Hi, we want a mecanum-wheel robot car with a camera for our coding-kit range, for children of ten and up and for school clubs. They build it themselves, then program it to drive in any direction without turning first. It should stream a picture to a phone, see obstacles ahead, follow a dark line, obey an infrared remote, beep and show tail lights. The camera has to tilt at least 60 degrees up and down. Plan on 8,000 kits a year, made for us under contract. We'd like to pay no more than about $40 a kit at the factory gate, cells included.

It's for indoor floors. Keep it within 260 mm long, 200 wide and 150 high, whatever the camera is doing, and under 1 kg. I want 10 mm of clearance under the belly for rug edges, 0.4 m/s on the flat, and enough pull for a 10 degree ramp. It must use the pair of 18650 cells that our other kits share (7.4 V together) and run two hours at an average 7 W. The builder gets small hand tools: no glue, no soldering. Cells put in backwards mustn't kill it, and a lead on the wrong header shouldn't either.

The maker is a typical contract house for toys and small electronics. It does die casting, sheet metal, printing, board assembly, plastics and rubber moulding, turning and milling, flat cutting, wire forming and packing, and it can buy standard motors, hardware and modules from the usual catalogues. Tell me plainly where the design falls short.

---

**What the floor and the child ask of it**

I estimate 0.8 kg and size for 0.9 kg.

- **Ramp:** 0.9 × 9.81 × sin 10° = 1.5 N. With 0.5 N for rolling drag, each of four wheels gives 0.5 N.
- **Uneven floor:** a stiff car can stand on two diagonal wheels, so one wheel carries 0.9 × 9.81 / 2 = 4.4 N.
- **Camera held by hand:** the tilt drive stalls, and the hand's push acts over the whole height of its bracket.

**Sideways travel sets the drive**

Each wheel needs its own motor and direction. I take the plastic TT gear motor: 48:1, 200 rpm, 0.08 N m at stall, and I count on 0.02 N m steady.

| Choice | Taken | Weighed against it | Why the other loses |
|---|---|---|---|
| Wheel diameter | 60 mm | 48 mm | The axle drops 6 mm, and belly clearance with it, from 12.6 to 6.6 mm |
| | | 80 mm | The ramp needs 0.5 × 0.040 = 0.02 N m, all the steady torque |
| Motor | TT, lying along the car | Metal gear motors across the car | Dearer, four times over, for torque that we don't need |
| Body | Two decks | One deck | Between the motors, 70 mm apart, the 93 mm battery box must lie lengthwise; with bracket and controller it takes 35.5 + 53.3 + 93 = 182 of 220 mm, with too little left for the small boards and leads |
| Deck material | 3 mm polycarbonate | 3 mm aluminium | About 0.18 kg more, which uses up the mass allowance; boards need insulating |
| | | 3 mm acrylic | Cheaper, and a laser cuts it, but its splinters can cut a child |
| | | Moulded tub | Large tools to pay off at 8,000 a year |
| Camera movement | Tilt only | Pan and tilt | The car can spin on the spot, so a second servo buys little |

With 60 mm wheels the ramp takes 0.5 × 0.030 = 0.015 N m. With 1.2 ohm in series with the motor's 6, stall torque is 0.08 × 6/7.2 = 0.067 N m; speed there is about 200 × (1 − 0.015/0.067) = 155 rpm, or 0.5 m/s.

**Two decks, 40 mm apart**

Six brass pillars join two plates of one outline. The lower deck carries the motors and line sensor. The upper deck carries the camera bracket, controller and battery box; the tail lamps hang under it. The ultrasonic ranger's plate stands between the decks on tabs. Its body is 39.7 mm high, so the pillars and not this plate set the spacing.

The gearbox reaches 11.25 mm below the axle, 0.75 mm above the lower deck. Each motor is bolted to an aluminium block, because the gearbox's holes run parallel to the deck. At the block, one wheel's 4.4 N acts on a 41.5 mm lever. Taken on the 8.6 mm of sheet left between and beside the two screw holes, that is 183 / (8.6 × 3² / 6) = 14 MPa, against roughly 60 for polycarbonate.

**A wheel that touches only on its rollers**

Nine rollers stand at 45°, with their centres 24.3 mm from the axle. A tread is 24.4 mm long, so its end lies 8.6 mm round the wheel from its middle. The radius wanted there is 30 − √(24.3² + 8.6²) = 4.2 mm; I use 4.3 at the ends and 5.7 in the middle. Each roller covers 39° of its 40° before its ends are rounded, so the ride is nearly unbroken.

The core's bore is narrowest in the middle, so the pin is loaded there: 4.4 × 25.5 / 4 = 28 N mm, or 36 MPa in a 2 mm steel pin.

Two carriers of the same hand, back to back, shut the pins in. Their yellow petals end at 29.1 mm radius, 0.9 mm inside the treads. A hub pushes onto the motor shaft's flats and takes one centre screw. The inner carrier runs 2 mm clear of the motor bolts' heads.

Diagonal wheels share a hand, so each car needs four carriers of each. That makes 32,000 a year of either, and 288,000 rollers, enough to pay for moulds.

**A camera held on both sides**

A 9 g servo sits outside one upright and turns the cradle through a double horn. On the other side the cradle turns on a fixed M3 stud with 0.8 mm end play, so the servo's plastic collar doesn't carry it alone. A 25 g cradle with its weight 20 mm off the axis asks for 0.005 N m; the servo stalls at 0.18 N m. A hand on the cradle's top edge, 32.5 mm above the axis, then feels 180 / 32.5 = 5.5 N, which puts 5.5 × 70.7 = 390 N mm on the bracket's foot: 390 / (52 × 3² / 6) = 5 MPa in its base.

The six bracket and cradle plates are flat and join by tabs and captive nuts. They need no forming and no glue.

**What each piece is made of**

| Piece | Material | Process | What it asks of the shape |
|---|---|---|---|
| Decks, nose plate, bracket, cradle | Polycarbonate, 3 mm | Cut by router, because a laser chars it | Slots 0.3 mm wider than tabs, with round ends that clear the tabs' corners; a 1 mm cutter overruns the tabs' roots and the nuts' seats, which it would leave round |
| Motor mounts | Aluminium 6061-T6 | Sawn bar, faced, drilled, tapped | Plain block |
| Carriers, hubs | ABS | Injection moulded | Draft; pockets open along the axle |
| Roller cores | PA6 | Injection moulded | Bore drafted from its middle |
| Roller treads | TPE | Moulded over the core | Core ends left bare for shut-off |
| Roller pins | Drawn steel | Bought toy axle, 2 × 30 | None |
| Boards | FR4 | Etched and assembled | Standard 2.54 mm headers |

Motors, servo, battery box, cells, pillars, screws and connectors are catalogue parts.

**Power, and leads in the wrong place**

Two 2,200 mAh cells give 7.4 × 2.2 = 16.3 Wh. The motors' duty is held to 6 V. Behind the inlet fuse, a P-channel FET blocks reversed cells. It must carry 5 A continuously: 4 × 1 A for stalled motors and about 1 A for the servo and boards. Each motor has a resettable fuse and 1.2 ohm in series. That resistor takes 1² × 1.2 = 1.2 W at the motor's 1 A stall, so it's a 2 W part.

Every module header counts ground, supply, signals. Those of three and four pins carry 4.7 to 5 V; the five-pin line sensor header carries 3.3 V. A swapped three-pin lead therefore isn't fed backwards. The controller's pins that are read at start-up serve only the shift register on the shield, whose inputs drive nothing; no lead in the kit reaches them.

Motor leads rise through openings before and behind the controller. The camera lead is 200 mm over its plugs, with its slack looped behind the cradle.

**Building it, and getting back in**

The factory solders the boards and motor leads, glues the camera module to its board, drills out the servo horn's end holes and closes the wheels. The builder then:

1. assembles the camera bracket and fits out the upper deck;
2. bolts the motors, line sensor and pillars to the lower deck;
3. stands the nose plate in its slots and lowers the upper deck;
4. pushes on the wheels, drives their centre screws and plugs in the leads' free ends;
5. inserts the cells and snaps the lid shut.

A wheel comes off with one screw, reached through its hub.

**Against the brief**

| Target | Verdict |
|---|---|
| 260 × 200 × 150 mm | Met: 232 × 178 × 135 with the cradle at its furthest; 224 long and 132 high with the lens level |
| Under 1 kg | Not shown: 0.8 to 0.9 kg is an estimate; total the parts' weights, then weigh the first build |
| 10 mm clearance | Met: 12.6 under the screw heads |
| 0.4 m/s, 10° ramp | Met by calculation, driving straight: 0.5 m/s, and 0.015 of 0.02 N m. Diagonally two wheels pull, at 2 × 0.030 × cos 45° / 2 = 0.021 N m each: over the steady torque, so limit such climbs or fit stronger motors. Drag, grip and diagonal climbing to be tested |
| Tilt 60° each way | Met: 90° each way; the lead's pull to be tested |
| Two hours at 7 W | Open until the buyer confirms that the shared cells are rated 2,200 mAh; new, they then give 16.3 / 7 = 2.3 h; to be tested |
| Any direction; picture, obstacles, remote, sound, tail lights | Each has its motors or board, but the buzzer, LEDs and boards' chips aren't in the model yet and must be specified and laid out before release; to be tested |
| Line following | To be tested: the eyes sit 13 mm above the floor, far for this sensor. The belly clearance lets them drop only 3 mm; if that's too little, change the sensor. Confirm its pin-out on a sample before ordering boards |
| Small hand tools, no glue or solder | Met; building time to be tested |
| Reversed cells | Protected; to be tested |
| Wrong header | Swapped three-pin leads are protected; to be tested. The shield's only two-pin sockets are the motors' own, since on a 7.4 V one a motor would run flat out. The lamps' signals use pins that aren't read at start-up; on one that is, the receiver could keep the controller from starting or from taking a new program. Jumper plugs have no key: a pin off, one can feed its module backwards, and the five-pin one on a 5 V header can put 5 V on 3.3 V inputs. Key them or protect those pins; one turned round or a pin off is to be tested |
| $40 | Not costed, so open: parts, moulds and labour must be priced. Untooled plates, catalogue motors and a single servo serve it |

Other weak spots, all still open:

- The plates won't bear a child's weight or a fall downstairs; ask the buyer whether they must. Polycarbonate cut by router also costs more than acrylic cut by laser.
- The camera frame has 1.8 mm strips above and below its window, and 1.3 mm webs beside the board's screw holes; the webs must grow to 1.8 mm, which the router doesn't tear.
- Forcing the camera by hand can strip the servo's plastic teeth; it needs metal gears or a slipping horn.
- With all four motors stalled, at 6/7.2 = 0.83 A each, the inlet FET and the series resistors are within their ratings, but the motors' windings rely on the resettable fuses opening in time. Fuses that hold 0.5 A commonly trip near 1 A, so choose a lower rating. Test this first.
- The carriers' thick petal roots may show sink marks; if so, core them deeper.

design.py (build123d, millimetres) builds the pieces and their assembly, and ends with product, the parts list, where each made piece names the folder of its shop programs. Its other words: bodies: what moves as one, the first standing still; joins: how the copies of a body hold; joints: a tree, each at 0 in the pose drawn; stops: copies that meet at the end of a range; couples: gears, screws, belts and cables; rolls: how it runs on the floor; cables: drawn only; order: each copy with the way it comes from, and how far; show: about six seconds of the product at work; along: threaded on before the wire is fixed; yearly: how many are made in a year; spec: the ratings, loads, sizes and flows of such a product; drives: what moves each axis; tools: tool points with their payload. Part 1 of 3:

FILE: design.py
"""Four-wheel mecanum camera car. The nose points to -x, its left side is -y."""
import functools
import math

from build123d import *


UP = (Align.CENTER, Align.CENTER, Align.MIN)
SIDES = (-1, 1)

# ---------------------------------------------------------------- polycarbonate plates
SHEET = 3
SLOT_PLAY = 0.3  # outlasts the sheet's thickness and the cut
ROUTER_D = 1  # the cutter for slots and tabs
CORNER_IN = ROUTER_D / 3  # from a corner that takes a square edge to the middle of the cutter, which overruns it
TAB_W, SLOT_L = 9.4, 11.8  # a slot's round ends clear the tab's square corners
M3_CLEAR, M2_CLEAR = 3.2, 2.2
CORNER_R = 2
T_DEPTH, T_NUT_AT, T_NUT_W, T_NUT_H = 7.6, 2.5, 5.8, 2.7  # T-slot for an ISO 4032 M3 nut

# ---------------------------------------------------------------- decks
LOWER_Z = 15
PILLAR_L, PILLAR_AF, STANDOFF_THREAD = 40, 4.6, 7
LOWER_TOP = LOWER_Z + SHEET
UPPER_Z = LOWER_TOP + PILLAR_L
UPPER_TOP = UPPER_Z + SHEET
DECK_CORNERS = [(-114, 43.5, 7), (-80, 55, 15), (-61, 55, 10), (-47, 44.5, 10),
                (46, 44.5, 10), (59, 55, 10), (75, 55, 20), (106.5, 48, 4)]  # x, half width, radius
PILLARS = [(x, side * y) for x, y in ((-100, 44.5), (0, 41), (100, 45)) for side in SIDES]
FRONT_WAY, FRONT_WAY_SIZE = (-43, 0), (20, 34)  # cable opening ahead of the controller
REAR_WAY, REAR_WAY_SIZE = (37, 0), (9, 56)  # cable opening behind it
TAIL_SLOTS, TAIL_SLOT_SIZE = [(97, y) for y in (-24, 0, 24)], (4, 16)
HEAD_RELIEF = 6.5  # for the screw heads under the bracket

# ---------------------------------------------------------------- nose plate and ultrasonic ranger
NOSE_X, NOSE_W, NOSE_H, NOSE_TAB_Y = -108, 60, PILLAR_L - SLOT_PLAY, 23.8  # the pillars, not this plate, set the decks apart
CAN_D, CAN_H, CAN_PITCH, CAN_Z = 16, 12, 26, 28  # CAN_Z above the lower deck
RANGER_SIZE, RANGER_RISE = (47.6, 21.6), 0.6
RANGER_HOLES = [(x * 21.5, y * 8.2) for x in SIDES for y in SIDES]
RANGER_HEADER = (0, -8.8)
# Close holes and round corners leave webs of 1.8 or more, which the router doesn't tear
CAN_HOLE, NOTCH_W, NOTCH_DEPTH, NOTCH_R, TAIL_WINDOW = 16.5, 12.2, 6.1, 3, (11, 3.6, 1.5)

# ---------------------------------------------------------------- camera bracket
BRACKET_X, BRACKET_D, BRACKET_W = -87, 35.5, 65
BRACKET_HOLES = [(x * 10, y * 20.5) for x in SIDES for y in SIDES]
UPRIGHT_H, UPRIGHT_Y, UPRIGHT_TAB_X = 55.5, 28.5, 10
TILT_AHEAD, TILT_UP = 3.5, 35.2  # tilt axis from the middle of the upright's foot
SERVO_WINDOW = (13.6, 23.2)
FRAME_H, FRAME_W, FRAME_WINDOW, FRAME_EAR = 52.6, 45, (49, 27.8), 4.7
SIDE_D, SIDE_Y, SIDE_TAB_Z = 20, 19, 17.6
PIVOT_BACK, PIVOT_DOWN = 11, 6.2  # tilt axis from the middle of the frame's back
HORN_HOLE, HORN_RADII = 7.4, (8.8, 15)
PIVOT_SPACER_L, PIVOT_PLAY = 2, 0.3  # one lock nut makes the bolt a fixed stud in its upright; the cradle turns on it between the spacer and the other
TILT_RANGE = 90

# ---------------------------------------------------------------- wheels
AXLE_Z, FRONT_X, REAR_X = 30, -68, 75
WHEEL_R, WHEEL_W, ROLLERS, ROLLER_SKEW = 30, 30.6, 9, 45
ROLLER_R, ROLLER_END_R, ROLLER_L = 5.7, 4.3, 24.4
ROLLER_AT = WHEEL_R - ROLLER_R
CORE_R, CORE_END_R, CORE_L, CORE_BORE, CORE_MOUTH = 3.8, 2.8, 25, 2.2, 2.44  # the bore has draft from its middle
PIN_D, PIN_L, PIN_PLAY, PIN_END_PLAY = 2, 30, 0.05, 0.2
PIN_GRIP, POCKET_LEAD = 0.08, 0.5  # a pocket's cheeks pinch the pin, so that each roller stands in one carrier until the other is on
LOBE_FACE = CORE_L / 2 + 0.25
FACE_R, BACK_R, BACK_Z = 18.5, 16.5, 11.8  # the petals spring from the carrier's crest and, behind it, from the cup
PETAL_TIP_R, PETAL_TIP_ANGLE = WHEEL_R - 0.9, 23  # inside the treads by more than a loaded roller gives, so that only rollers meet the floor
# From one petal's back through the notch and over the next tip: angle from the roller's middle, radius, depth of the belly behind it
PETAL = [(-5, 26.5, 3.4), (2, 24.6, 1.8), (8.5, 23.6, 0.9), (14, 23.7, 1), (15.5, 26, 2.6), (17.5, 28.2, 4.4), (PETAL_TIP_ANGLE, PETAL_TIP_R, 5.4), (29, 28.3, 4.7)]
PETAL_ROOT, PETAL_FULLNESS, PETAL_SECTIONS = 4, 2.8, 19  # the angle at which the first row springs; a fullness of 2 is an ellipse
RIM_R, RIM_Z, RIM_SLOPE = 23, 13, 1 / 3  # the petals are widest on this cone, where the mould parts
BAY_X, BAY_ROOF, BAY_DRAFT = 17.5, ROLLER_END_R + 0.5, 0.7  # the room for a roller's end: from the axle, and over the pin
HOLLOW_AT, HOLLOW_TURN, HOLLOW_SIZE, HOLLOW_TOP = (18, 12), -20, (8, 3.2), 12.7  # cores each petal out from behind
CUP_R, CUP_WALL, WEB, CUP_DRAFT = 15.05, 2, 2, 0.2
PEG_D, PEG_H, PEG_R, PEG_ANGLE = 2.4, 1.6, 8.5, 20  # clocks one carrier to the other
HUB_R, HUB_TOP, HUB_DISH, SPOKES = 14.95, 13.9, 2.6, 8
HUB_WINDOW = [(4.3, 1.1), (9.8, 3.4), (13.2, 2)]
HUB_FORK = [(11.7, 0.4), (13.4, 1.4)]
HUB_FLOOR_R, HUB_FLOOR, HUB_FORK_Z = 10.5, 1.5, 10.5
HUB_SCREWS, HUB_SCREW_R, TAPPING_PILOT, TAPPING_CLEAR, PILOT_DEPTH = 4, 12.3, 1.75, 2.4, 7
STEM_R, STEM_L, STEM_FLOOR, STEM_BORE = 4.4, 18.5, 2, 4.6  # the wheel runs 2 clear of the motor's bolts
SOCKET_DEPTH, SOCKET_GRIP, SOCKET_DRAFT, SOCKET_LEAD = 7.8, 0.1, 0.5, 0.4  # a push fit, tightest at its floor, drawn home by the centre screw
KEY_W, KEY_REACH, KEY_H, KEY_PLAY = 2, 1.6, 3.6, 0.2  # clocks the hub's pilot holes to the carriers' screw holes

# ---------------------------------------------------------------- TT gear motor (shaft along z, motor at -x)
MOTOR_Y = 35.2  # inner face from the car's middle
BOX_W, BOX_T, BOX_NOSE, BOX_BACK, BOX_WALL = 22.5, 18.8, 11.3, -26, 1.3
BOX_MID = BOX_T / 2
NECK_L, NECK_T, HOOK_X, LUG_X = 12, 17.2, -32, 14.3
SHAFT_D, SHAFT_FLAT, SHAFT_OUT, SHAFT_CORE = 5.4, 3.7, 9, 3
BOLT_X, BOLT_PITCH = -20.5, 17.5
CASE_SCREWS = [(-24, side * 5.2) for side in SIDES]
CAN_R, CAN_FLATS, CAN_WALL, CAN_END, CAP_END, BOSS_END = 10, 15, 0.6, -46.5, -51.5, -53.5
TAB_X, TAB_Y, TAB_H = -49, 4, 2
STRAP_W, STRAP_T, TIE_X, TIE_W, TIE_T, LEAD_D = 12, 0.8, -42, 2.5, 1, 1.4
MODULE, PINION, CROWN = 0.5, 8, 24
STAGES = [(15, 30), (15, 30), (9, 36)]  # pinion and wheel of each spur stage: 3 x 2 x 2 x 4 = 48
IDLER_X = -MODULE * sum(STAGES[0]) / 2
IDLER_PIN = 2
CROWN_Z, STAGE_Z = 5.4, [(8.4, 10.6), (12.3, 14.2), (14.7, 17.3)]  # faces of the three wheels
WHEEL_AT = BOX_T + SHAFT_OUT + STEM_L - SOCKET_DEPTH
MOTOR_STALL, MOTOR_RPM = 0.08, 200

MOUNT_W, MOUNT_T, MOUNT_H, MOUNT_FOOT_PITCH, MOUNT_THREAD, MOUNT_DRILL = 15, 6, 24, 9, 7, 9

# ---------------------------------------------------------------- micro servo (output along z, ears' underside on z = 0)
SERVO_L, SERVO_W, SERVO_AX, SERVO_UP, SERVO_DOWN, SERVO_WALL = 22.8, 12.2, 6.1, 6.8, 18.5, 0.7
SERVO_MID = SERVO_AX - SERVO_L / 2
EARS_L, EAR_T, EAR_PITCH = 32.3, 2.5, 28  # SG90 mounting
COLLAR_D, COLLAR_TOP, COVER_D = 11.6, 10.8, 5.6
SPLINE_D, SPLINE_TOP, SERVO_PIN = 4.8, 14.2, 1
SERVO_STAGES = [(0.2, 9, 47), (0.25, 10, 38), (0.3, 8, 32), (0.4, 7, 23)]  # module, pinion, wheel: 261 to 1
SERVO_STAGE_Z = [(1.9, 2.9), (3.2, 4.2), (4.6, 5.7), (7, 9.8)]
SERVO_IDLER_X, SERVO_MOTOR_X, SERVO_DECK = -6, -11.6, 1
SERVO_LEAD_Z = -15
SERVO_SCREWS, SERVO_SCREW_L, SERVO_POST = [(SERVO_MID + side * 9.9, side * 4.7) for side in SIDES], 16, 1.8
HORN_T, HORN_HUB_D = 1.5, 7

# ---------------------------------------------------------------- circuit boards
PCB, PITCH, PIN_SQ, GRIP = 1.6, 2.54, 0.64, 0.02  # a contact is GRIP tighter than its pin
POST_L, STRIP_H = 15, 8.5
UNO_SIZE, UNO_AT = (68.6, 53.3), (30.3, -37)  # Arduino Uno R3 size and place
UNO_HOLES = [(18, 4), (14, 49.6), (64.6, 9), (64.6, 35.5)]  # set in far enough for M3 heads
UNO_STRIPS = {"digital high": (10, 30.23, 50.8), "digital low": (8, 54.61, 50.8), "power": (8, 36.83, 2.54), "analogue": (6, 57.15, 2.54)}
JACK_AT, JACK_SIZE, JACK_AXIS, JACK_FACE, PLUG_L = (-1.8, 7.5), (14.4, 9, 11), 6.5, 3.5, 35  # DC-005 barrel socket 5.5 x 2.1
JACK_LUGS, LUG_SLOT = [(13.7, 0, 90), (7.7, 0, 90), (10.7, -4.7, 0)], (3, 1)  # centre pin, sleeve, switch: place from the mouth, and turn
XH_PITCH, XH_D, XH_H, XH_WALL, XH_FLOOR, XH_PLUG_H = 2.5, 5.75, 7, 0.7, 1.8, 9.8  # JST XH
MOTOR_SOCKETS = [(6.5, 27.3), (16.5, 27.3), (6.5, 18.8), (16.5, 18.8)]
BUS_SOCKET = (46.5, 29.8)
SHIELD_HEADERS = {"servo": (3, 59, 32.3), "receiver": (3, 51, 42.3), "buzzer": (3, 62, 42.3), "left lamp": (3, 63, 9.9), "right lamp": (3, 63, 6.3),
                  "ranger": (4, 55, 37.3), "camera": (4, 49, 8.3), "line": (5, 61, 13.6)}  # pins, place
SPARE_HEADERS, SPARE_PINS = [(47, 22.5), (47, 13.5)], 4
JUMPER_L, HEADER_PIN_L, ANGLE_REACH = 14, 6, 1.5
CAMERA_SIZE = (48.6, 27.6)
CAMERA_HOLES = [(x * 22.2, y * 11.6) for x in SIDES for y in SIDES]
USB_TONGUE, USB_MOUTH = (1.5, 14), FRAME_H / 2  # the USB-C socket ends level with the frame, so that a plug's moulding stays above it
CAMERA_HEADER = (14, 11.6)  # along the edge, its solder tails clear of the flex
LENS_X, LENS_BLOCK, LENS_D, FLEX_SOCKET_X, FLEX_SOCKET = 14, 8.5, 7, -2, (5, 16.5, 2)
FLEX_Z, FLEX_T, FLEX_LATCH = 1.2, 0.3, (2.8, 15, 0.6)
MODULE_W, MODULE_BACK, MODULE_FRONT, LAMP_FRONT, MODULE_SPACER = 26, 13, 14, 10, 2
MODULE_HOLES, MODULE_HEADER, MODULE_PART = [(side * 9.3, 4.5) for side in SIDES], (0, 6.5), (0, -7)
RECEIVER_AT = (-55, -44.5)
LAMP_AT = (96.5, 20)  # tail lamps: their LEDs lie flat and shine aft between the decks
LINE_X, LINE_SIZE, LINE_HOLES, LINE_HEADER = -92, (40, 22), [(side * 15.5, 6) for side in SIDES], (0, 6)
LINE_EYES, LINE_EYE, LINE_WINDOW = [(x, -5) for x in (-13, 0, 13)], (10.2, 5.8, 7), (8, 39)  # TCRT5000
EYE_PEGS, EYE_PEG_HOLE = [(0, side * 1.9) for side in SIDES], 2.5

# ---------------------------------------------------------------- battery box (cells along y)
BATTERY_X, BATTERY_SIZE, BATTERY_SEAM, BATTERY_WALL = 66, (44, 93, 22.5), 14, 1.5
CELL_D, CELL_L, CELL_X, CELL_Y = 18.4, 68, 10, 6  # 18650 cells with their protection boards
BATTERY_HOLES = [(0, -14), (0, 26)]
BAY_L, CONTACT_T, RIVET_D, LIP_H, BARB = 74, 0.4, 2.5, 2.5, 0.4
SWITCH_X, SWITCH_Z, SWITCH_WINDOW, SWITCH_TRAVEL = 9, 10, (8, 5.5), 3
LEAD_X, LEAD_Z = -14, 12.7
BILGE_R, LID_TONGUE, THUMB_R = 4, (5, 4), 6  # the case's long bottom edges; the lid's tongue beside the switch, and its thumb grip

PAN_HEADS = {2: (4, 1.6), 2.2: (4.2, 1.8), 3: (5.6, 2.4)}  # ISO 7045 and tapping screws: head diameter and height
NUTS = {2: (4, 1.6), 3: (5.5, 2.4)}  # ISO 4032: across flats and height
LOCK_NUT_H = 4  # ISO 10511 M3


# ================================================================ polycarbonate plates
def holes(places, d):
    with Locations(*places):
        Circle(d / 2, mode=Mode.SUBTRACT)


def windows(places, w, h, r=ROUTER_D / 2):
    with Locations(*places):
        RectangleRounded(w, h, r, mode=Mode.SUBTRACT)


def slots(places, turn=0):
    """For tabs."""
    with Locations(*places):
        SlotOverall(SLOT_L, SHEET + SLOT_PLAY, rotation=turn, mode=Mode.SUBTRACT)


def tabs(places):
    """With a nick beside each root, so that the plate's edge seats."""
    with Locations(*places):
        Rectangle(TAB_W, 2 * SHEET)
    holes([(x + side * (TAB_W / 2 + CORNER_IN), y) for x, y in places for side in SIDES], ROUTER_D)


def t_slot():
    """Takes a screw along +y from the edge y = 0, and its nut."""
    windows([(0, 0)], M3_CLEAR, 2 * T_DEPTH)
    with Locations((0, T_NUT_AT + ROUTER_D / 2)):
        SlotOverall(T_NUT_W + 0.8, ROUTER_D, mode=Mode.SUBTRACT)  # the nut's seat, cut past its corners
    windows([(0, T_NUT_AT + T_NUT_H / 2)], T_NUT_W, T_NUT_H - 0.1)


def tabbed_plate(w, h, tab_x):
    """Stands on y = 0, with two tabs and a T-slot in that edge."""
    with BuildSketch() as plate:
        Rectangle(w, h, align=(Align.CENTER, Align.MIN))
        fillet(plate.vertices().group_by(Axis.Y)[-1], CORNER_R)
        tabs([(side * tab_x, 0) for side in SIDES])
        t_slot()
    return plate.sketch


def deck_blank():
    corners = [(x, -y, r) for x, y, r in DECK_CORNERS] + DECK_CORNERS[::-1]
    with BuildSketch() as deck:
        Polygon(*[(x, y) for x, y, _ in corners], align=None)
        for x, y, r in corners:
            fillet(deck.vertices().sort_by_distance((x, y, 0))[0], r)
        holes(PILLARS, M3_CLEAR)
        slots([(NOSE_X + SHEET / 2, side * NOSE_TAB_Y) for side in SIDES], 90)
    return deck.sketch


def plan(places):
    """Where these places lie, seen from above."""
    return [(place.position.X, place.position.Y) for place in places]


def make_lower_deck():
    with BuildPart() as deck:
        with BuildSketch():
            add(deck_blank())
            holes(plan(MOUNT_FEET + LINE_FIXINGS), M3_CLEAR)
            windows(plan([LINE * Pos(LINE_EYES[1])]), *LINE_WINDOW, CORNER_R)
            windows(TAIL_SLOTS, *TAIL_SLOT_SIZE, 1.5)
        extrude(amount=SHEET)
    return deck.part


def make_upper_deck():
    with BuildPart() as deck:
        with BuildSketch():
            add(deck_blank())
            holes(plan(BRACKET_FIXINGS + POSTS + MODULE_FIXINGS + BATTERY_FIXINGS), M3_CLEAR)
            holes([(BRACKET_X, side * UPRIGHT_Y) for side in SIDES], HEAD_RELIEF)
            windows([(BRACKET_X, 0)], *SERVO_WINDOW)
            holes([(BRACKET_X, side * EAR_PITCH / 2) for side in SIDES], M2_CLEAR)
            windows([FRONT_WAY], *FRONT_WAY_SIZE, 6)
            windows([REAR_WAY], *REAR_WAY_SIZE, 4)
        extrude(amount=SHEET)
    return deck.part


def make_nose_plate():
    middle = CAN_Z + RANGER_RISE
    with BuildPart() as plate:
        with BuildSketch():
            Rectangle(NOSE_W, NOSE_H, align=(Align.CENTER, Align.MIN))
            tabs([(side * NOSE_TAB_Y, y) for side in SIDES for y in (0, NOSE_H)])
            holes([(side * CAN_PITCH / 2, CAN_Z) for side in SIDES], CAN_HOLE)
            holes([(x, middle + y) for x, y in RANGER_HOLES], M2_CLEAR)
            windows([(0, NOSE_H)], NOTCH_W, 2 * NOTCH_DEPTH, NOTCH_R)  # for an HC-49/4H crystal
            windows([(0, middle + RANGER_HEADER[1])], *TAIL_WINDOW)
        extrude(amount=SHEET)
    return plate.part


def make_bracket_base():
    with BuildPart() as base:
        with BuildSketch():
            RectangleRounded(BRACKET_D, BRACKET_W, CORNER_R)
            holes(BRACKET_HOLES + [(0, side * UPRIGHT_Y) for side in SIDES], M3_CLEAR)
            slots([(x * UPRIGHT_TAB_X, y * UPRIGHT_Y) for x in SIDES for y in SIDES])
        extrude(amount=SHEET)
    return base.part


def make_servo_upright():
    middle = TILT_UP + SERVO_MID
    with BuildPart() as upright:
        with BuildSketch():
            add(tabbed_plate(BRACKET_D, UPRIGHT_H, UPRIGHT_TAB_X))
            windows([(-TILT_AHEAD, middle)], *SERVO_WINDOW)
            holes([(-TILT_AHEAD, middle + side * EAR_PITCH / 2) for side in SIDES], M2_CLEAR)
        extrude(amount=SHEET)
    return upright.part


def make_pivot_upright():
    with BuildPart() as upright:
        with BuildSketch():
            add(tabbed_plate(BRACKET_D, UPRIGHT_H, UPRIGHT_TAB_X))
            holes([(-TILT_AHEAD, TILT_UP)], M3_CLEAR)
        extrude(amount=SHEET)
    return upright.part


def make_horn_side():
    with BuildPart() as side_plate:
        with BuildSketch():
            add(tabbed_plate(FRAME_H, SIDE_D, SIDE_TAB_Z))
            holes([(-PIVOT_DOWN, PIVOT_BACK)], HORN_HOLE)
            holes([(side * r - PIVOT_DOWN, PIVOT_BACK) for side in SIDES for r in HORN_RADII], M2_CLEAR)
        extrude(amount=SHEET)
    return side_plate.part


def make_pivot_side():
    with BuildPart() as side_plate:
        with BuildSketch():
            add(tabbed_plate(FRAME_H, SIDE_D, SIDE_TAB_Z))
            holes([(-PIVOT_DOWN, PIVOT_BACK)], M3_CLEAR)
        extrude(amount=SHEET)
    return side_plate.part


def make_camera_frame():
    with BuildSketch() as opening:
        Rectangle(*FRAME_WINDOW)
        windows([(x * FRAME_WINDOW[0] / 2, y * FRAME_WINDOW[1] / 2) for x in SIDES for y in SIDES], 2 * FRAME_EAR, 2 * FRAME_EAR, 1.5)
        fillet(opening.vertices().filter_by(lambda v: abs(v.X) > FRAME_WINDOW[0] / 2 - 0.1 or abs(v.Y) > FRAME_WINDOW[1] / 2 - 0.1), ROUTER_D / 2)
    with BuildPart() as frame:
        with BuildSketch():
            RectangleRounded(FRAME_H, FRAME_W, CORNER_R)
            add(opening.sketch, mode=Mode.SUBTRACT)
            holes(CAMERA_HOLES, M2_CLEAR)
            holes([(0, side * SIDE_Y) for side in SIDES], M3_CLEAR)
            slots([(x * SIDE_TAB_Z, y * SIDE_Y) for x in SIDES for y in SIDES])
        extrude(amount=SHEET)
    return frame.part


def make_motor_mount():
    with BuildPart() as mount:
        Box(MOUNT_W, MOUNT_T, MOUNT_H, align=UP)
        with BuildSketch(Plane.XZ):
            with Locations(*[(0, z) for z in MOUNT_BOLTS]):
                Circle(M3_CLEAR / 2)
        extrude(amount=MOUNT_T, both=True, mode=Mode.SUBTRACT)
        with Locations(*[(side * MOUNT_FOOT_PITCH / 2, 0) for side in SIDES]):
            Cylinder(1.5, MOUNT_THREAD, align=UP, mode=Mode.SUBTRACT)  # M3
            Cylinder(1.25, MOUNT_DRILL, align=UP, mode=Mode.SUBTRACT)
    return mount.part


# ================================================================ mecanum wheel (axle along z, outer face at +z)
def turned(points):
    """The half section of a round body about z."""
    with BuildSketch(Plane.XZ) as section:
        Polygon(*points, align=None)
    return section.sketch


def rim_height(r):
    return RIM_Z - RIM_SLOPE * (r - RIM_R)


def petal_section(turn):
    """A closed line round all nine petals: on the cup at a turn of -90, along their widest line at 0, on the crest at 90."""
    reach, sag = abs(math.cos(math.radians(turn))), min(math.sin(math.radians(2 * turn)), 0)
    root_r, root_z, fullness = (FACE_R, WHEEL_W / 2, PETAL_FULLNESS) if turn > 0 else (BACK_R, BACK_Z, 2)
    rise, pitch, petal = math.sqrt(1 - reach ** fullness), 360 / ROLLERS, []
    for k, (angle, r, belly) in enumerate(PETAL):
        root = Vector(root_r, 0).rotate(Axis.Z, PETAL_ROOT + k * pitch / len(PETAL))
        height = rim_height(r) + (root_z - rim_height(r)) * rise + belly * sag
        petal.append(root + (Vector(r, 0).rotate(Axis.Z, angle) - root) * reach + Vector(0, 0, height))
    way = (petal[1] - petal[-1].rotate(Axis.Z, -pitch)) / 2
    line = Edge.make_spline([*petal, petal[0].rotate(Axis.Z, pitch)], [way, way.rotate(Axis.Z, pitch)], parameters=list(range(len(petal) + 1)), scale=False)
    return Wire([line.rotate(Axis.Z, k * pitch) for k in range(ROLLERS)])


def along_roller(s, off=0.0):
    """y and z of a place s along a roller's pin, and off to its upper side."""
    skew = math.radians(ROLLER_SKEW)
    return s * math.sin(skew) - off * math.cos(skew), s * math.cos(skew) + off * math.sin(skew)


def roller_bay():
    """The room for a roller's end, open along the axle: it leaves the petal a face square to the roller."""
    with BuildPart() as bay:
        with BuildSketch(Plane.YZ):
            Polygon(along_roller(LOBE_FACE, BAY_ROOF), along_roller(0, BAY_ROOF), along_roller(LOBE_FACE, -2 * BAY_ROOF), align=None)
        extrude(amount=2 * WHEEL_R)
        with BuildSketch(Plane.XZ):
            Polygon((BAY_X, 0), (WHEEL_R, 0), (WHEEL_R, RIM_Z), (BAY_X + BAY_DRAFT, RIM_Z), align=None)
        extrude(amount=WHEEL_R, both=True, mode=Mode.INTERSECT)
    return bay.part


def pin_pocket():
    """In a petal's face: open along the axle, and flared at its mouth."""
    r, end, cheek = PIN_D / 2 + PIN_PLAY, PIN_L / 2 + PIN_END_PLAY, (PIN_D - PIN_GRIP) / 2
    (wall, heel), mouth = along_roller(end, -r), cheek + 2 * POCKET_LEAD
    with BuildPart() as pocket:
        with BuildSketch(Plane.YZ.offset(ROLLER_AT)):
            Polygon(along_roller(0, r), (wall + POCKET_LEAD, 0), (wall, heel), along_roller(end, r), align=None)
        extrude(amount=mouth + 1, both=True)
        with BuildSketch(Plane((ROLLER_AT, 0, 0), x_dir=(0, *along_roller(1)), z_dir=(0, *along_roller(0, 1)))):
            Polygon(*both_sides([(LOBE_FACE - POCKET_LEAD, mouth), (LOBE_FACE + POCKET_LEAD, cheek), (end + 1, cheek)]), align=None)
        extrude(amount=WHEEL_R, both=True, mode=Mode.INTERSECT)
    return pocket.part


def petal_hollow():
    with BuildPart() as hollow:
        with BuildSketch(Plane.XY.offset(HOLLOW_TOP)):
            with Locations(HOLLOW_AT):
                SlotOverall(*HOLLOW_SIZE, rotation=HOLLOW_TURN)
        extrude(amount=WEB - HOLLOW_TOP, taper=-1.5)
        fillet(hollow.edges().group_by(Axis.Z)[-1], 0.8)
    return hollow.part


@functools.cache
def make_right_carrier():
    """Two of these, back to back, hold the rollers on a right-hand helix."""
    top, outer, lip = WHEEL_W / 2, CUP_R + CUP_WALL, FACE_R - 0.1
    with BuildPart() as carrier:
        add(Solid.make_loft([petal_section(180 * k / (PETAL_SECTIONS - 1) - 90) for k in range(PETAL_SECTIONS)]))
        revolve(turned([(0, 0), (outer, 0), (outer + CUP_DRAFT, RIM_Z), (0, RIM_Z)]), Axis.Z)
        with BuildSketch(Plane.XZ):
            with BuildLine():
                Polyline((lip, top + 0.05), (lip, top + 1), (0, top + 1), (0, WEB), (CUP_R, WEB), (CUP_R + CUP_DRAFT, HUB_TOP - 0.3))
                RadiusArc((CUP_R + CUP_DRAFT, HUB_TOP - 0.3), (lip, top + 0.05), 4)
            make_face()
        revolve(axis=Axis.Z, mode=Mode.SUBTRACT)
        for room in (roller_bay(), pin_pocket(), petal_hollow()):
            with PolarLocations(0, ROLLERS):
                add(room, mode=Mode.SUBTRACT)
        with BuildSketch():
            Circle(STEM_R + 0.1)
            with Locations((STEM_R, 0)):
                Rectangle(2 * KEY_REACH + KEY_PLAY, KEY_W + KEY_PLAY)
            with PolarLocations(HUB_SCREW_R, HUB_SCREWS, 180 / HUB_SCREWS):
                Circle(TAPPING_CLEAR / 2)
            with PolarLocations(PEG_R, 1, -PEG_ANGLE):
                Circle(PEG_D / 2 + 0.1)
        extrude(amount=WEB, mode=Mode.SUBTRACT)
        with BuildSketch():
            with PolarLocations(PEG_R, 1, PEG_ANGLE):
                Circle(PEG_D / 2)
        extrude(amount=-PEG_H, taper=8)
    return carrier.part


def make_left_carrier():
    return mirror(make_right_carrier(), Plane.XZ)


def both_sides(half):
    return [(x, -y) for x, y in half] + half[::-1]


def make_hub():
    floor = SOCKET_DEPTH - STEM_L
    with BuildPart() as hub:
        revolve(turned([(0, -STEM_L), (STEM_R - 0.6, -STEM_L), (STEM_R - 0.25, 0.5 - STEM_L), (STEM_R, WEB), (HUB_R, WEB), (HUB_R - CUP_DRAFT, HUB_TOP - 0.3),
                        (HUB_R - 0.5, HUB_TOP), (HUB_R - 1.6, HUB_TOP), (STEM_R, HUB_TOP - HUB_DISH), (0, HUB_TOP - HUB_DISH)]), Axis.Z)
        with BuildSketch(Plane.XY.offset(HUB_TOP)):
            with PolarLocations(0, SPOKES, 180 / SPOKES):
                Polygon(*both_sides(HUB_WINDOW), align=None)
        extrude(amount=WEB - HUB_TOP - 0.1, taper=0.7, mode=Mode.SUBTRACT)
        with BuildSketch(Plane.XY.offset(HUB_TOP + 0.1)):
            with PolarLocations(0, SPOKES):
                Polygon(*both_sides(HUB_FORK), align=None)
        extrude(amount=HUB_FORK_Z - HUB_TOP, taper=1, mode=Mode.SUBTRACT)
        with BuildSketch(Plane.XY.offset(WEB)):
            with Locations((STEM_R, 0)):
                Rectangle(2 * KEY_REACH, KEY_W)
        extrude(amount=-KEY_H, taper=5)
        with Locations((0, 0, WEB)):
            Cylinder(HUB_FLOOR_R, HUB_FLOOR, align=UP)
            with PolarLocations(HUB_SCREW_R, SPOKES):
                Cone(TAPPING_PILOT / 2 + 0.035, TAPPING_PILOT / 2 - 0.035, PILOT_DEPTH, align=UP, mode=Mode.SUBTRACT)
        revolve(turned([(0, floor), (TAPPING_CLEAR / 2, floor), (TAPPING_CLEAR / 2, floor + STEM_FLOOR), (STEM_BORE / 2, floor + STEM_FLOOR),
                        (STEM_BORE / 2 + 0.25, HUB_TOP), (0, HUB_TOP)]), Axis.Z, mode=Mode.SUBTRACT)
        with BuildSketch(Plane.XY.offset(floor)):  # TT motor shaft: 5.4 with flats 3.7
            Circle((SHAFT_D - SOCKET_GRIP) / 2)
            Rectangle(SHAFT_FLAT - SOCKET_GRIP, 2 * SHAFT_D, mode=Mode.INTERSECT)
        extrude(amount=-SOCKET_DEPTH, taper=-SOCKET_DRAFT, mode=Mode.SUBTRACT)
        chamfer(hub.faces().sort_by(Axis.Z)[0].inner_wires()[0].edges(), SOCKET_LEAD)
    return hub.part


def barrel(middle_r, end_r, length):
    with BuildSketch(Plane.XZ) as section:
        with BuildLine():
            ThreePointArc((end_r, -length / 2), (middle_r, 0), (end_r, length / 2))
            Polyline((end_r, length / 2), (0, length / 2), (0, -length / 2), (end_r, -length / 2))
        make_face()
    return section.sketch


def make_roller_core():
    with BuildPart() as core:
        revolve(barrel(CORE_R, CORE_END_R, CORE_L), Axis.Z)
        revolve(turned([(0, -CORE_L / 2), (CORE_MOUTH / 2, -CORE_L / 2), (CORE_BORE / 2, 0), (CORE_MOUTH / 2, CORE_L / 2), (0, CORE_L / 2)]), Axis.Z, mode=Mode.SUBTRACT)
    return core.part


def make_roller_tread():
    with BuildPart() as tread:
        revolve(barrel(ROLLER_R, ROLLER_END_R, ROLLER_L), Axis.Z)
        fillet(tread.edges().filter_by(GeomType.CIRCLE).filter_by(lambda e: e.is_closed), 0.5)
        revolve(barrel(CORE_R, CORE_END_R, CORE_L), Axis.Z, mode=Mode.SUBTRACT)
    return tread.part


def make_roller_pin():
    with BuildPart() as pin:
        Cylinder(PIN_D / 2, PIN_L, align=UP)
        chamfer(pin.edges().filter_by(GeomType.CIRCLE), 0.2)
    return pin.part


# ================================================================ gear motor, bought
def toothed(module, teeth, z, toward, shift):
    """An involute outline at height z. It turns a tooth to a mate at -x (toward = -1), a gap to one at +x."""
    pressure, pitch_r = math.radians(20), module * teeth / 2
    base, tip, root = pitch_r * math.cos(pressure), pitch_r + module * (0.9 + shift), pitch_r - module * (1.25 - shift)
    involute = lambda a: math.tan(a) - a
    half = lambda r: (math.pi / 2 - 0.1 + 2 * shift * math.tan(pressure)) / teeth + involute(pressure) - involute(math.acos(min(base / r, 1)))
    flank = [(r, half(r)) for r in (root, (root + 2 * tip) / 3 - module / 3, tip)]
    at = lambda r, a: Vector(r * math.cos(a), r * math.sin(a), z)
    edges = []
    for k in range(teeth):
        a = 2 * math.pi * k / teeth + (math.pi if toward < 0 else math.pi / teeth)
        rise, fall = [at(r, a - h) for r, h in flank], [at(r, a + h) for r, h in flank[::-1]]
        edges += [Edge.make_three_point_arc(*rise), Edge.make_line(rise[-1], fall[0]), Edge.make_three_point_arc(*fall),
                  Edge.make_line(fall[-1], at(root, a + 2 * math.pi / teeth - flank[0][1]))]
    return Face(Wire(edges))


def add_wheel(module, teeth, z0, z1, toward):
    extrude(toothed(module, teeth, z0, toward, -0.3), z1 - z0, dir=(0, 0, 1))


def add_pinion(module, teeth, z0, z1, toward):
    extrude(toothed(module, teeth, z0, toward, 0.3), z1 - z0, dir=(0, 0, 1))


def add_round(d, z0, z1, mode=Mode.ADD, at=(0, 0)):
    with Locations((*at, z0)):
        Cylinder(d / 2, z1 - z0, align=UP, mode=mode)


def add_flatted(r, flats, x0, x1, mode=Mode.ADD):
    """A length of the motor's flat-sided section."""
    with BuildSketch(Plane.YZ.offset(x0)) as section:
        with Locations((0, BOX_MID)):
            Circle(r)
            Rectangle(3 * r, flats, mode=Mode.INTERSECT)
    extrude(section.sketch, x1 - x0, dir=(1, 0, 0), mode=mode)


def gearbox_half(keep):
    bolts = [(BOLT_X, side * BOLT_PITCH / 2) for side in SIDES]
    with BuildPart() as box:
        with BuildSketch() as outline:
            with Locations(((BOX_NOSE + BOX_BACK) / 2, 0)):
                Rectangle(BOX_NOSE - BOX_BACK, BOX_W)
            fillet(outline.vertices().group_by(Axis.X)[-1], 5)
        extrude(amount=BOX_T)
        fillet(box.edges().filter_by(Plane.XY), 0.5)
        add_flatted(BOX_W / 2 - 0.1, NECK_T, BOX_BACK - NECK_L, BOX_BACK + 1)
        with Locations((LUG_X - 0.5, 0, BOX_MID)):
            Box(6, 5.4, 2.6)
        with Locations((HOOK_X, 0, BOX_MID)):
            Box(2, 5, NECK_T + 3.2)  # hooks for the strap
        with Locations(*[(HOOK_X + 2, 0, BOX_MID + side * NECK_T / 2) for side in SIDES]):
            Box(2, 5, 1.2, mode=Mode.SUBTRACT)  # the moulding's recess behind each hook
        add_round(3.2, -1.6, 0, at=(IDLER_X, 0))
        with BuildSketch(Plane.XY.offset(BOX_WALL)):
            with Locations((BOX_NOSE - BOX_WALL, 0)):
                RectangleRounded(32, BOX_W - 2 * BOX_WALL, 3.7, align=(Align.MAX, Align.CENTER))
            holes(bolts, 5)
        extrude(amount=BOX_T - 2 * BOX_WALL, mode=Mode.SUBTRACT)
        add_flatted(CAN_R, CAN_FLATS, CAN_END, BOX_BACK, Mode.SUBTRACT)
        add_flatted(3.1, 7, BOX_BACK, BOLT_X, Mode.SUBTRACT)
        with Locations(*bolts, (LUG_X, 0)):
            Hole(1.55)
        Hole(SHAFT_D / 2 + 0.05)
        add_round(IDLER_PIN, 0.4, BOX_T - 0.4, Mode.SUBTRACT, (IDLER_X, 0))
        for place in CASE_SCREWS:
            add_round(1.8, BOX_T - 14, BOX_T, Mode.SUBTRACT, place)
        split(bisect_by=Plane.XY.offset(BOX_MID), keep=keep)
    return box.part


def make_gearbox_base():
    return gearbox_half(Keep.BOTTOM)


def make_gearbox_cover():
    return gearbox_half(Keep.TOP)


def make_gearbox_screw():
    with BuildPart() as screw:
        add_round(3.4, 0, 1.2)
        fillet(screw.edges().group_by(Axis.Z)[-1], 0.6)
        add_round(1.8, -13, 0)
        cross_recess(1.2, 1.8)
    return screw.part


def make_idler_pin():
    with BuildPart() as pin:
        add_round(IDLER_PIN, 0.4, BOX_T - 0.4)
    return pin.part


def make_motor_can():
    with BuildPart() as can:
        add_flatted(CAN_R, CAN_FLATS, CAN_END, BOX_BACK)
        add_flatted(3, 7, BOX_BACK, BOX_BACK + 1.6)
        add_flatted(CAN_R - CAN_WALL, CAN_FLATS - 2 * CAN_WALL, CAN_END, BOX_BACK - CAN_WALL, Mode.SUBTRACT)
        add_flatted(1.03, 3, CAN_END, 0, Mode.SUBTRACT)
    return can.part


def make_motor_magnet():
    with BuildPart() as magnet:
        add_flatted(CAN_R - CAN_WALL, 11, CAN_END + 4, BOX_BACK - 3)
        add_flatted(6.6, 14, CAN_END, BOX_BACK, Mode.SUBTRACT)
        split(bisect_by=Plane.XZ)
    return magnet.part


def make_motor_cap():
    with BuildPart() as cap:
        add_flatted(CAN_R, CAN_FLATS, CAP_END, CAN_END)
        fillet(cap.faces().sort_by(Axis.X)[0].edges(), 1)
        add_flatted(4.9, 10, BOSS_END, CAP_END)
        add_flatted(6, 13, CAP_END + 1, CAN_END, Mode.SUBTRACT)
        add_flatted(1.03, 3, BOSS_END, CAN_END, Mode.SUBTRACT)
        with Locations(*[(TAB_X, side * TAB_Y, BOX_MID - CAN_FLATS / 2 - TAB_H) for side in SIDES]):
            Box(2, 0.5, TAB_H, align=UP)  # solder tabs
        with Locations(*[(TAB_X, side * 2.15, BOX_MID - 1.5) for side in SIDES]):
            Box(1.5, 0.2, 9, mode=Mode.ADD)  # leaf brushes
    return cap.part


def make_motor_rotor():
    """Along its own z, which is the gear motor's x."""
    with BuildPart() as rotor:
        add_round(2, BOSS_END - 0.8, IDLER_X - 5.4)
        add_round(4, CAP_END + 1.2, CAN_END + 2)  # commutator
        add_round(4, BOX_BACK - 3, BOX_BACK - CAN_WALL - 0.2)
        with BuildSketch(Plane.XY.offset(CAN_END + 6)):
            Circle(6.2)
            Circle(5.2, mode=Mode.SUBTRACT)
            with PolarLocations(6, 3, 60):
                Rectangle(3, 1.6, mode=Mode.SUBTRACT)
            with PolarLocations(2.8, 3):
                Rectangle(5.6, 1.8)
        extrude(amount=9)
        with Locations((0, 0, CAN_END + 10.5)):
            with PolarLocations(3.1, 3):
                Box(2.8, 5, 12.5)  # windings
    return rotor.part


def make_motor_pinion():
    with BuildPart() as pinion:
        extrude(toothed(MODULE, PINION, IDLER_X - 9, 1, 0), 4.1, dir=(0, 0, 1))
        add_round(2, BOX_BACK, 0, Mode.SUBTRACT)
    return pinion.part


def make_crown_gear():
    pitch_z, pitch_r = BOX_MID - MODULE * PINION / 2, MODULE * CROWN / 2
    with BuildPart() as tooth:
        with BuildSketch(Plane.YZ.offset(pitch_r - 0.3)):
            Polygon((-0.42, pitch_z - 0.7), (0.42, pitch_z - 0.7), (0.1, pitch_z + 0.35), (-0.1, pitch_z + 0.35), align=None)
        extrude(amount=1.2)
    with BuildPart() as gear:
        add_round(2 * pitch_r + 2, CROWN_Z, pitch_z - 0.65)
        add_round(4, BOX_WALL + 0.1, STAGE_Z[1][0] - 0.1)
        with PolarLocations(0, CROWN):
            add(tooth.part)
        add_pinion(MODULE, STAGES[0][0], pitch_z - 0.65, STAGE_Z[0][1] + 0.3, 1)
        Hole(IDLER_PIN / 2 + 0.04)
    return gear.part


def make_second_gear():
    with BuildPart() as gear:
        add_wheel(MODULE, STAGES[0][1], *STAGE_Z[0], -1)
        add_pinion(MODULE, STAGES[1][0], STAGE_Z[0][1], STAGE_Z[2][0] - 0.1, -1)
        with BuildSketch(Plane.XY.offset(STAGE_Z[0][1])):
            Circle(5)
            Circle(3, mode=Mode.SUBTRACT)
        extrude(amount=0.5, mode=Mode.SUBTRACT)
        Hole(SHAFT_CORE / 2 + 0.04)
    return gear.part


def make_third_gear():
    with BuildPart() as gear:
        add_wheel(MODULE, STAGES[1][1], *STAGE_Z[1], 1)
        add_pinion(MODULE, STAGES[2][0], STAGE_Z[1][1], BOX_T - BOX_WALL - 0.1, 1)
        Hole(IDLER_PIN / 2 + 0.04)
    return gear.part


def make_output_gear():
    with BuildPart() as gear:
        add_round(SHAFT_D, -SHAFT_OUT, STAGE_Z[0][0] - 0.1)
        add_round(SHAFT_CORE, 0, BOX_T)
        add_round(SHAFT_D, STAGE_Z[2][0], BOX_T + SHAFT_OUT)
        add_wheel(MODULE, STAGES[2][1], *STAGE_Z[2], -1)
        with Locations(*[(side * (SHAFT_FLAT / 2 + 1), 0, z) for side in SIDES for z in (BOX_T + 1, -SHAFT_OUT - 1)]):
            Box(2, SHAFT_D, SHAFT_OUT, align=UP, mode=Mode.SUBTRACT)
        add_round(TAPPING_PILOT, BOX_T, BOX_T + SHAFT_OUT, Mode.SUBTRACT)
    return gear.part


def make_motor_strap():
    with BuildPart() as strap:
        with BuildSketch(Plane.XZ) as side_view:
            with Locations((HOOK_X + 3, BOX_MID)):
                Rectangle(HOOK_X + 3 - CAP_END + STRAP_T, NECK_T + 2 * STRAP_T, align=(Align.MAX, Align.CENTER))
                fillet(side_view.vertices().group_by(Axis.X)[0], 2)
                Rectangle(HOOK_X + 3 - CAP_END, NECK_T, align=(Align.MAX, Align.CENTER), mode=Mode.SUBTRACT)
        extrude(amount=STRAP_W / 2, both=True)
        add_flatted(5, 11, BOSS_END, CAP_END, Mode.SUBTRACT)
        with Locations((HOOK_X, 0, BOX_MID)):
            Box(2, 5.4, 2 * BOX_T, mode=Mode.SUBTRACT)
        with Locations(*[(TAB_X, side * TAB_Y, 0) for side in SIDES]):
            Box(3, 2.4, 4, mode=Mode.SUBTRACT)
    return strap.part


def make_motor_tie():
    half_t = NECK_T / 2 + STRAP_T
    outer = [(CAN_R, 2.5), (STRAP_W / 2 + 1.5, half_t - 0.8), (STRAP_W / 2, half_t)]
    half = [(TAB_Y + LEAD_D / 2, -half_t - LEAD_D), *[(y, -z) for y, z in outer[1::-1]], *outer]  # its inner side clamps the two leads
    with BuildSketch(Plane.YZ.offset(TIE_X)) as band:
        with Locations((0, BOX_MID)):
            inside = Polygon(*half, *[(-y, z) for y, z in half[::-1]], align=None)
        offset(amount=TIE_T)
        add(inside, mode=Mode.SUBTRACT)
    with BuildPart() as tie:
        extrude(band.sketch, TIE_W / 2, both=True)
        with Locations((TIE_X, -CAN_R - 2, BOX_MID + 6)):
            Box(4.5, 4.8, 4)
            Box(TIE_W, 7, TIE_T, align=(Align.CENTER, Align.CENTER, Align.MIN))
        add_flatted(CAN_R, CAN_FLATS, CAN_END, BOX_BACK, Mode.SUBTRACT)
    return tie.part


# ================================================================ micro servo, bought
def make_servo_case():
    with BuildPart() as case:
        with BuildSketch(Plane.XY.offset(-SERVO_DOWN)):
            with Locations((SERVO_MID, 0)):
                RectangleRounded(SERVO_L, SERVO_W, 0.8)
        extrude(amount=SERVO_DOWN + SERVO_UP)
        with BuildSketch():
            with Locations((SERVO_MID, 0)):
                RectangleRounded(EARS_L, SERVO_W, 1)
            holes([(SERVO_MID + side * EAR_PITCH / 2, 0) for side in SIDES], M2_CLEAR)
        extrude(amount=EAR_T)
        add_round(COLLAR_D, SERVO_UP, COLLAR_TOP)
        add_round(COVER_D, SERVO_UP, COLLAR_TOP, at=(SERVO_IDLER_X, 0))
        for z0, z1 in ((SERVO_WALL - SERVO_DOWN, SERVO_DECK), (SERVO_DECK + SERVO_WALL, SERVO_UP - SERVO_WALL)):
            with Locations((SERVO_MID, 0, z0)):
                Box(SERVO_L - 2 * SERVO_WALL, SERVO_W - 2 * SERVO_WALL, z1 - z0, align=UP, mode=Mode.SUBTRACT)
        for place in SERVO_SCREWS:
            add_round(SERVO_POST, -SERVO_DOWN, SERVO_DECK, at=place)
            add_round(SERVO_PIN, -SERVO_DOWN, SERVO_SCREW_L - SERVO_DOWN + 1, Mode.SUBTRACT, place)
        add_round(COLLAR_D - 1.2, SERVO_UP - 1, COLLAR_TOP - SERVO_WALL, Mode.SUBTRACT)
        add_round(COVER_D - 1.4, SERVO_UP - 1, COLLAR_TOP - SERVO_WALL, Mode.SUBTRACT, (SERVO_IDLER_X, 0))
        add_round(SPLINE_D + 0.1, SERVO_UP, COLLAR_TOP, Mode.SUBTRACT)
        add_round(SERVO_PIN + 0.08, 0, SERVO_UP, Mode.SUBTRACT)
        add_round(SERVO_PIN, SERVO_DECK, COLLAR_TOP - 0.3, Mode.SUBTRACT, (SERVO_IDLER_X, 0))
        add_round(3, 0, 2, Mode.SUBTRACT, (SERVO_MOTOR_X, 0))
        with Locations((SERVO_AX, 0, SERVO_LEAD_Z)):
            Box(3, 4.4, 1.8, mode=Mode.SUBTRACT)
        with BuildSketch(Plane.XY.offset(4 - SERVO_DOWN)):  # seam of the bottom cover
            with Locations((SERVO_MID, 0)):
                Rectangle(SERVO_L + 1, SERVO_W + 1)
                RectangleRounded(SERVO_L - 0.4, SERVO_W - 0.4, 0.7, mode=Mode.SUBTRACT)
        extrude(amount=0.25, mode=Mode.SUBTRACT)
    return case.part


def make_servo_screw():
    with BuildPart() as screw:
        add_round(2, 0, 0.6)
        fillet(screw.edges().group_by(Axis.Z)[-1], 0.3)
        add_round(SERVO_PIN, -SERVO_SCREW_L, 0)
        cross_recess(0.6, 1.1)
    return screw.part


def make_servo_motor():
    with BuildPart() as motor:
        with BuildSketch(Plane.XY.offset(SERVO_DECK)):
            Circle(5)
            Rectangle(8, 11, mode=Mode.INTERSECT)
        extrude(amount=-12)
        add_round(6, SERVO_DECK - 10.5, SERVO_DECK - 1, Mode.SUBTRACT)
        add_round(0.86, SERVO_DECK - 11.6, SERVO_DECK, Mode.SUBTRACT)
    return motor.part

def make_servo_rotor():
    with BuildPart() as rotor:
        add_round(0.8, SERVO_DECK - 11.5, SERVO_STAGE_Z[0][1])
        add_round(5.6, SERVO_DECK - 10.4, SERVO_DECK - 1.1)
        add_pinion(*SERVO_STAGES[0][:2], SERVO_STAGE_Z[0][0] - 0.1, SERVO_STAGE_Z[0][1] + 0.2, 1)
    return rotor.part


def servo_gear(stage, wheel_toward, pinion_toward, top):
    """The wheel of one stage with the pinion of the next."""
    (module, _, teeth), (z0, z1) = SERVO_STAGES[stage], SERVO_STAGE_Z[stage]
    with BuildPart() as gear:
        add_wheel(module, teeth, z0, z1, wheel_toward)
        add_pinion(*SERVO_STAGES[stage + 1][:2], z1, top, pinion_toward)
        Hole(SERVO_PIN / 2 + 0.03)
    return gear.part


def make_servo_first_gear():
    return servo_gear(0, -1, 1, SERVO_STAGE_Z[2][0] - 0.1)


def make_servo_second_gear():
    return servo_gear(1, -1, -1, SERVO_STAGE_Z[3][0] - 0.1)


def make_servo_third_gear():
    return servo_gear(2, 1, 1, COLLAR_TOP - SERVO_WALL - 0.1)


def make_servo_output():
    module, _, teeth = SERVO_STAGES[3]
    with BuildPart() as output:
        add_wheel(module, teeth, *SERVO_STAGE_Z[3], -1)
        add_round(SPLINE_D, SERVO_STAGE_Z[3][1], SPLINE_TOP)  # 21-tooth spline
        add_round(SERVO_PIN, SERVO_DECK - 3, SERVO_STAGE_Z[3][0])
        add_round(1.6, SERVO_STAGE_Z[3][0] + 1, SPLINE_TOP, Mode.SUBTRACT)
    return output.part


def make_servo_pin():
    with BuildPart() as pin:
        add_round(SERVO_PIN, SERVO_DECK, COLLAR_TOP - 0.3)
    return pin.part


def make_servo_potentiometer():
    with BuildPart() as pot:
        add_round(9, SERVO_DECK - 4.5, SERVO_DECK)
        add_round(SERVO_PIN + 0.08, SERVO_DECK - 3.1, SERVO_DECK, Mode.SUBTRACT)
        with Locations(*[(-3, y, SERVO_LEAD_Z + 0.4) for y in (-2.5, 0, 2.5)]):
            Box(0.4, 0.8, SERVO_DECK - 4.4 - SERVO_LEAD_Z, align=UP)
    return pot.part


def make_servo_board():
    with BuildPart() as board:
        with Locations((SERVO_MID - 1, 0, SERVO_LEAD_Z)):
            Box(SERVO_L - 2 * SERVO_WALL - 2, SERVO_W - 2 * SERVO_WALL, 0.8)
        with Locations((-2, 0, SERVO_LEAD_Z - 1.1)):
            Box(5, 4, 1.4)
        with Locations(*SERVO_SCREWS):
            Box(SERVO_POST, SERVO_POST, 2 * SERVO_DOWN, mode=Mode.SUBTRACT)
    return board.part


def make_servo_horn():
    with BuildPart() as horn:
        with BuildSketch(Plane.XY.offset(HORN_Z)):
            with BuildLine():
                Polyline(*both_sides([(-HORN_RADII[1], 2.2), (0, HORN_HUB_D / 2 + 0.3), (HORN_RADII[1], 2.2)]), close=True)
            make_face()
            with Locations(*[(side * HORN_RADII[1], 0) for side in SIDES]):
                Circle(2.2)
            for r, d in zip(HORN_RADII, (1.2, M2_CLEAR)):  # the outer holes are drilled out for M2 bolts
                holes([(side * r, 0) for side in SIDES], d)
        extrude(amount=HORN_T)
        add_round(HORN_HUB_D, COLLAR_TOP + 0.4, HORN_Z)
        add_round(SPLINE_D, COLLAR_TOP, SPLINE_TOP, Mode.SUBTRACT)
        Hole(TAPPING_CLEAR / 2)
    return horn.part


# ================================================================ circuit boards and what is soldered to them
def bare_board(size, centre, radius, fixings, hole):
    with BuildPart() as board:
        with BuildSketch():
            with Locations(centre):
                RectangleRounded(*size, radius)
            if fixings:
                holes(fixings, hole)
        extrude(amount=PCB)
    return board.part


def make_controller_board():
    with BuildPart() as board:
        add(bare_board(UNO_SIZE, (UNO_SIZE[0] / 2, UNO_SIZE[1] / 2), CORNER_R, UNO_HOLES, M3_CLEAR))
        with BuildSketch():
            for x, y, turn in JACK_LUGS:
                with Locations((JACK_AT[0] + x, JACK_AT[1] + y)):
                    SlotOverall(*LUG_SLOT, rotation=turn)
        extrude(amount=PCB, mode=Mode.SUBTRACT)
    return board.part


def make_shield_board():
    return bare_board(UNO_SIZE, (UNO_SIZE[0] / 2, UNO_SIZE[1] / 2), CORNER_R, [], M3_CLEAR)


def make_camera_board():
    with BuildPart() as board:
        with BuildSketch() as outline:
            Rectangle(*CAMERA_SIZE)
            with Locations((CAMERA_SIZE[0] / 2, 0)):
                Rectangle(2 * USB_TONGUE[0], USB_TONGUE[1])
            fillet(outline.vertices().filter_by(lambda v: abs(v.Y) < USB_TONGUE[1] / 2 + 1), 0.7)
            fillet(outline.vertices().filter_by(lambda v: abs(v.Y) > CAMERA_SIZE[1] / 2 - 1), 1)
            holes(CAMERA_HOLES, M2_CLEAR)
        extrude(amount=PCB)
    return board.part


def make_ranger_board():
    return bare_board(RANGER_SIZE, (0, 0), 1, RANGER_HOLES, M2_CLEAR)


def make_line_board():
    with BuildPart() as board:
        add(bare_board(LINE_SIZE, (0, 0), 3, LINE_HOLES, M3_CLEAR))
        with Locations(*LINE_EYES), Locations(*EYE_PEGS):
            Hole(EYE_PEG_HOLE / 2)
    return board.part


def module_board(front):
    return bare_board((MODULE_W, MODULE_BACK + front), (0, (MODULE_BACK - front) / 2), 3, MODULE_HOLES, M3_CLEAR)


def make_receiver_board():
    return module_board(MODULE_FRONT)


def make_buzzer_board():
    return module_board(MODULE_FRONT)


def make_lamp_board():
    return module_board(LAMP_FRONT)


def row(pins, pitch=PITCH):
    return [((k - (pins - 1) / 2) * pitch, 0) for k in range(pins)]


def make_pin_header(pins):
    with BuildPart() as header:
        Box(pins * PITCH, PITCH, PITCH, align=UP)
        with Locations(*row(pins)):
            Box(PIN_SQ, PIN_SQ, PITCH + HEADER_PIN_L, align=UP)
    return header.part


def make_angle_header(pins):
    """Its pins rise at y = 0 and point to +y."""
    with BuildPart() as header:
        with Locations((0, ANGLE_REACH + PITCH / 2)):
            Box(pins * PITCH, PITCH, PITCH + 0.4, align=UP)
        with Locations(*row(pins)):
            Box(PIN_SQ, PIN_SQ, ANGLE_Z + PIN_SQ / 2, align=UP)
            with Locations((0, 0, ANGLE_Z)):
                Box(PIN_SQ, ANGLE_REACH + PITCH + HEADER_PIN_L, PIN_SQ, align=(Align.CENTER, Align.MIN, Align.CENTER))
    return header.part


def pierced_strip(pins, height):
    with BuildPart() as strip:
        Box(pins * PITCH, PITCH, height, align=UP)
        with Locations(*row(pins)):
            Box(PIN_SQ - GRIP, PIN_SQ, height, align=UP, mode=Mode.SUBTRACT)
    return strip.part


def make_socket_strip(pins):
    return pierced_strip(pins, STRIP_H)


def make_spare_header():
    return pierced_strip(SPARE_PINS, PITCH)


def make_spare_pin():
    with BuildPart() as pin:
        Box(PIN_SQ, PIN_SQ, PITCH + HEADER_PIN_L, align=UP)
    return pin.part


def make_jumper_plug(pins):
    with BuildPart() as plug:
        Box(pins * PITCH, PITCH, JUMPER_L, align=UP)
        with Locations(*row(pins)):
            Box(PIN_SQ - GRIP, PIN_SQ, HEADER_PIN_L + 0.5, align=UP, mode=Mode.SUBTRACT)
            with Locations((0, PITCH / 2, 4)):
                Box(1.4, 0.8, 2, mode=Mode.SUBTRACT)  # latch windows
    return plug.part


def make_xh_socket(pins):
    length = (pins - 1) * XH_PITCH + 4.9
    with BuildPart() as socket:
        Box(length, XH_D, XH_H, align=UP)
        with Locations((0, 0, XH_FLOOR)):
            Box(length - 2 * XH_WALL, XH_D - 2 * XH_WALL, XH_H, align=UP, mode=Mode.SUBTRACT)
            with Locations(*row(pins, XH_PITCH)):
                Box(PIN_SQ, PIN_SQ, 4.4, align=UP)
            with Locations((0, -XH_D / 2, 1.5)):
                Box(1.4, 2 * XH_WALL + 0.2, XH_H, align=UP, mode=Mode.SUBTRACT)  # keyway
    return socket.part


def make_xh_plug():
    length = XH_PITCH + 4.9
    with BuildPart() as plug:
        with Locations((0, 0, XH_FLOOR)):
            Box(length - 2 * XH_WALL, XH_D - 2 * XH_WALL, XH_H - XH_FLOOR + 0.2, align=UP)
            with Locations(*row(2, XH_PITCH)):
                Box(PIN_SQ - GRIP, PIN_SQ, 4.8, align=UP, mode=Mode.SUBTRACT)
        with Locations((0, 0, XH_H + 0.2)):
            Box(length, XH_D - 0.6, XH_PLUG_H - XH_H - 0.2, align=UP)
        with Locations((0, XH_WALL - XH_D / 2, XH_FLOOR + 2)):
            Box(1.2, 1, XH_H - XH_FLOOR - 1.8, align=UP)  # key
    return plug.part


def make_power_jack():
    with BuildPart() as jack:
        Box(JACK_FACE, *JACK_SIZE[1:], align=(Align.MIN, Align.CENTER, Align.MIN))
        Box(*JACK_SIZE[:2], JACK_AXIS, align=(Align.MIN, Align.CENTER, Align.MIN))
        with Locations(Location((0, 0, JACK_AXIS), (0, 90, 0))):
            Cylinder(4, JACK_SIZE[0], align=UP)
        with Locations(*[Location((x, y, 0), (0, 0, turn)) for x, y, turn in JACK_LUGS]):
            Box(2.2, 0.5, 6)
        with BuildSketch(Plane.YZ):
            with Locations((0, JACK_AXIS)):
                Circle(2.75)
                Circle(1, mode=Mode.SUBTRACT)
        extrude(amount=9, mode=Mode.SUBTRACT)
    return jack.part


def make_power_plug():
    with BuildPart() as plug:
        revolve(turned([(1.05, -9), (2.75, -9), (2.75, 0.5), (4.6, 0.5), (5, 1.2), (5, 13), (4.2, 20), (3.4, 21), (2.4, PLUG_L), (0, PLUG_L), (0, 0.5), (1.05, 0.5)]), Axis.Z)
        with Locations(*[(0, 0, z) for z in (5, 7, 9, 11)]):
            Torus(5.1, 0.4, mode=Mode.SUBTRACT)  # grip
        with Locations(*[(side * 3.6, 0, z) for side in SIDES for z in (23, 26, 29, 32)]):
            Box(4, 8, 1.2, mode=Mode.SUBTRACT)  # bend relief
    return plug.part


def make_transducer():
    with BuildPart() as can:
        add_round(CAN_D, 0, CAN_H)
        fillet(can.edges().group_by(Axis.Z)[-1], 0.6)
        add_round(CAN_D - 3.2, CAN_H - 1, CAN_H, Mode.SUBTRACT)
        add_round(CAN_D - 4, 3, CAN_H, Mode.SUBTRACT)
    return can.part


def make_transducer_mesh():
    with BuildPart() as mesh:
        add_round(CAN_D - 3.2, CAN_H - 1, CAN_H - 0.5)
    return mesh.part
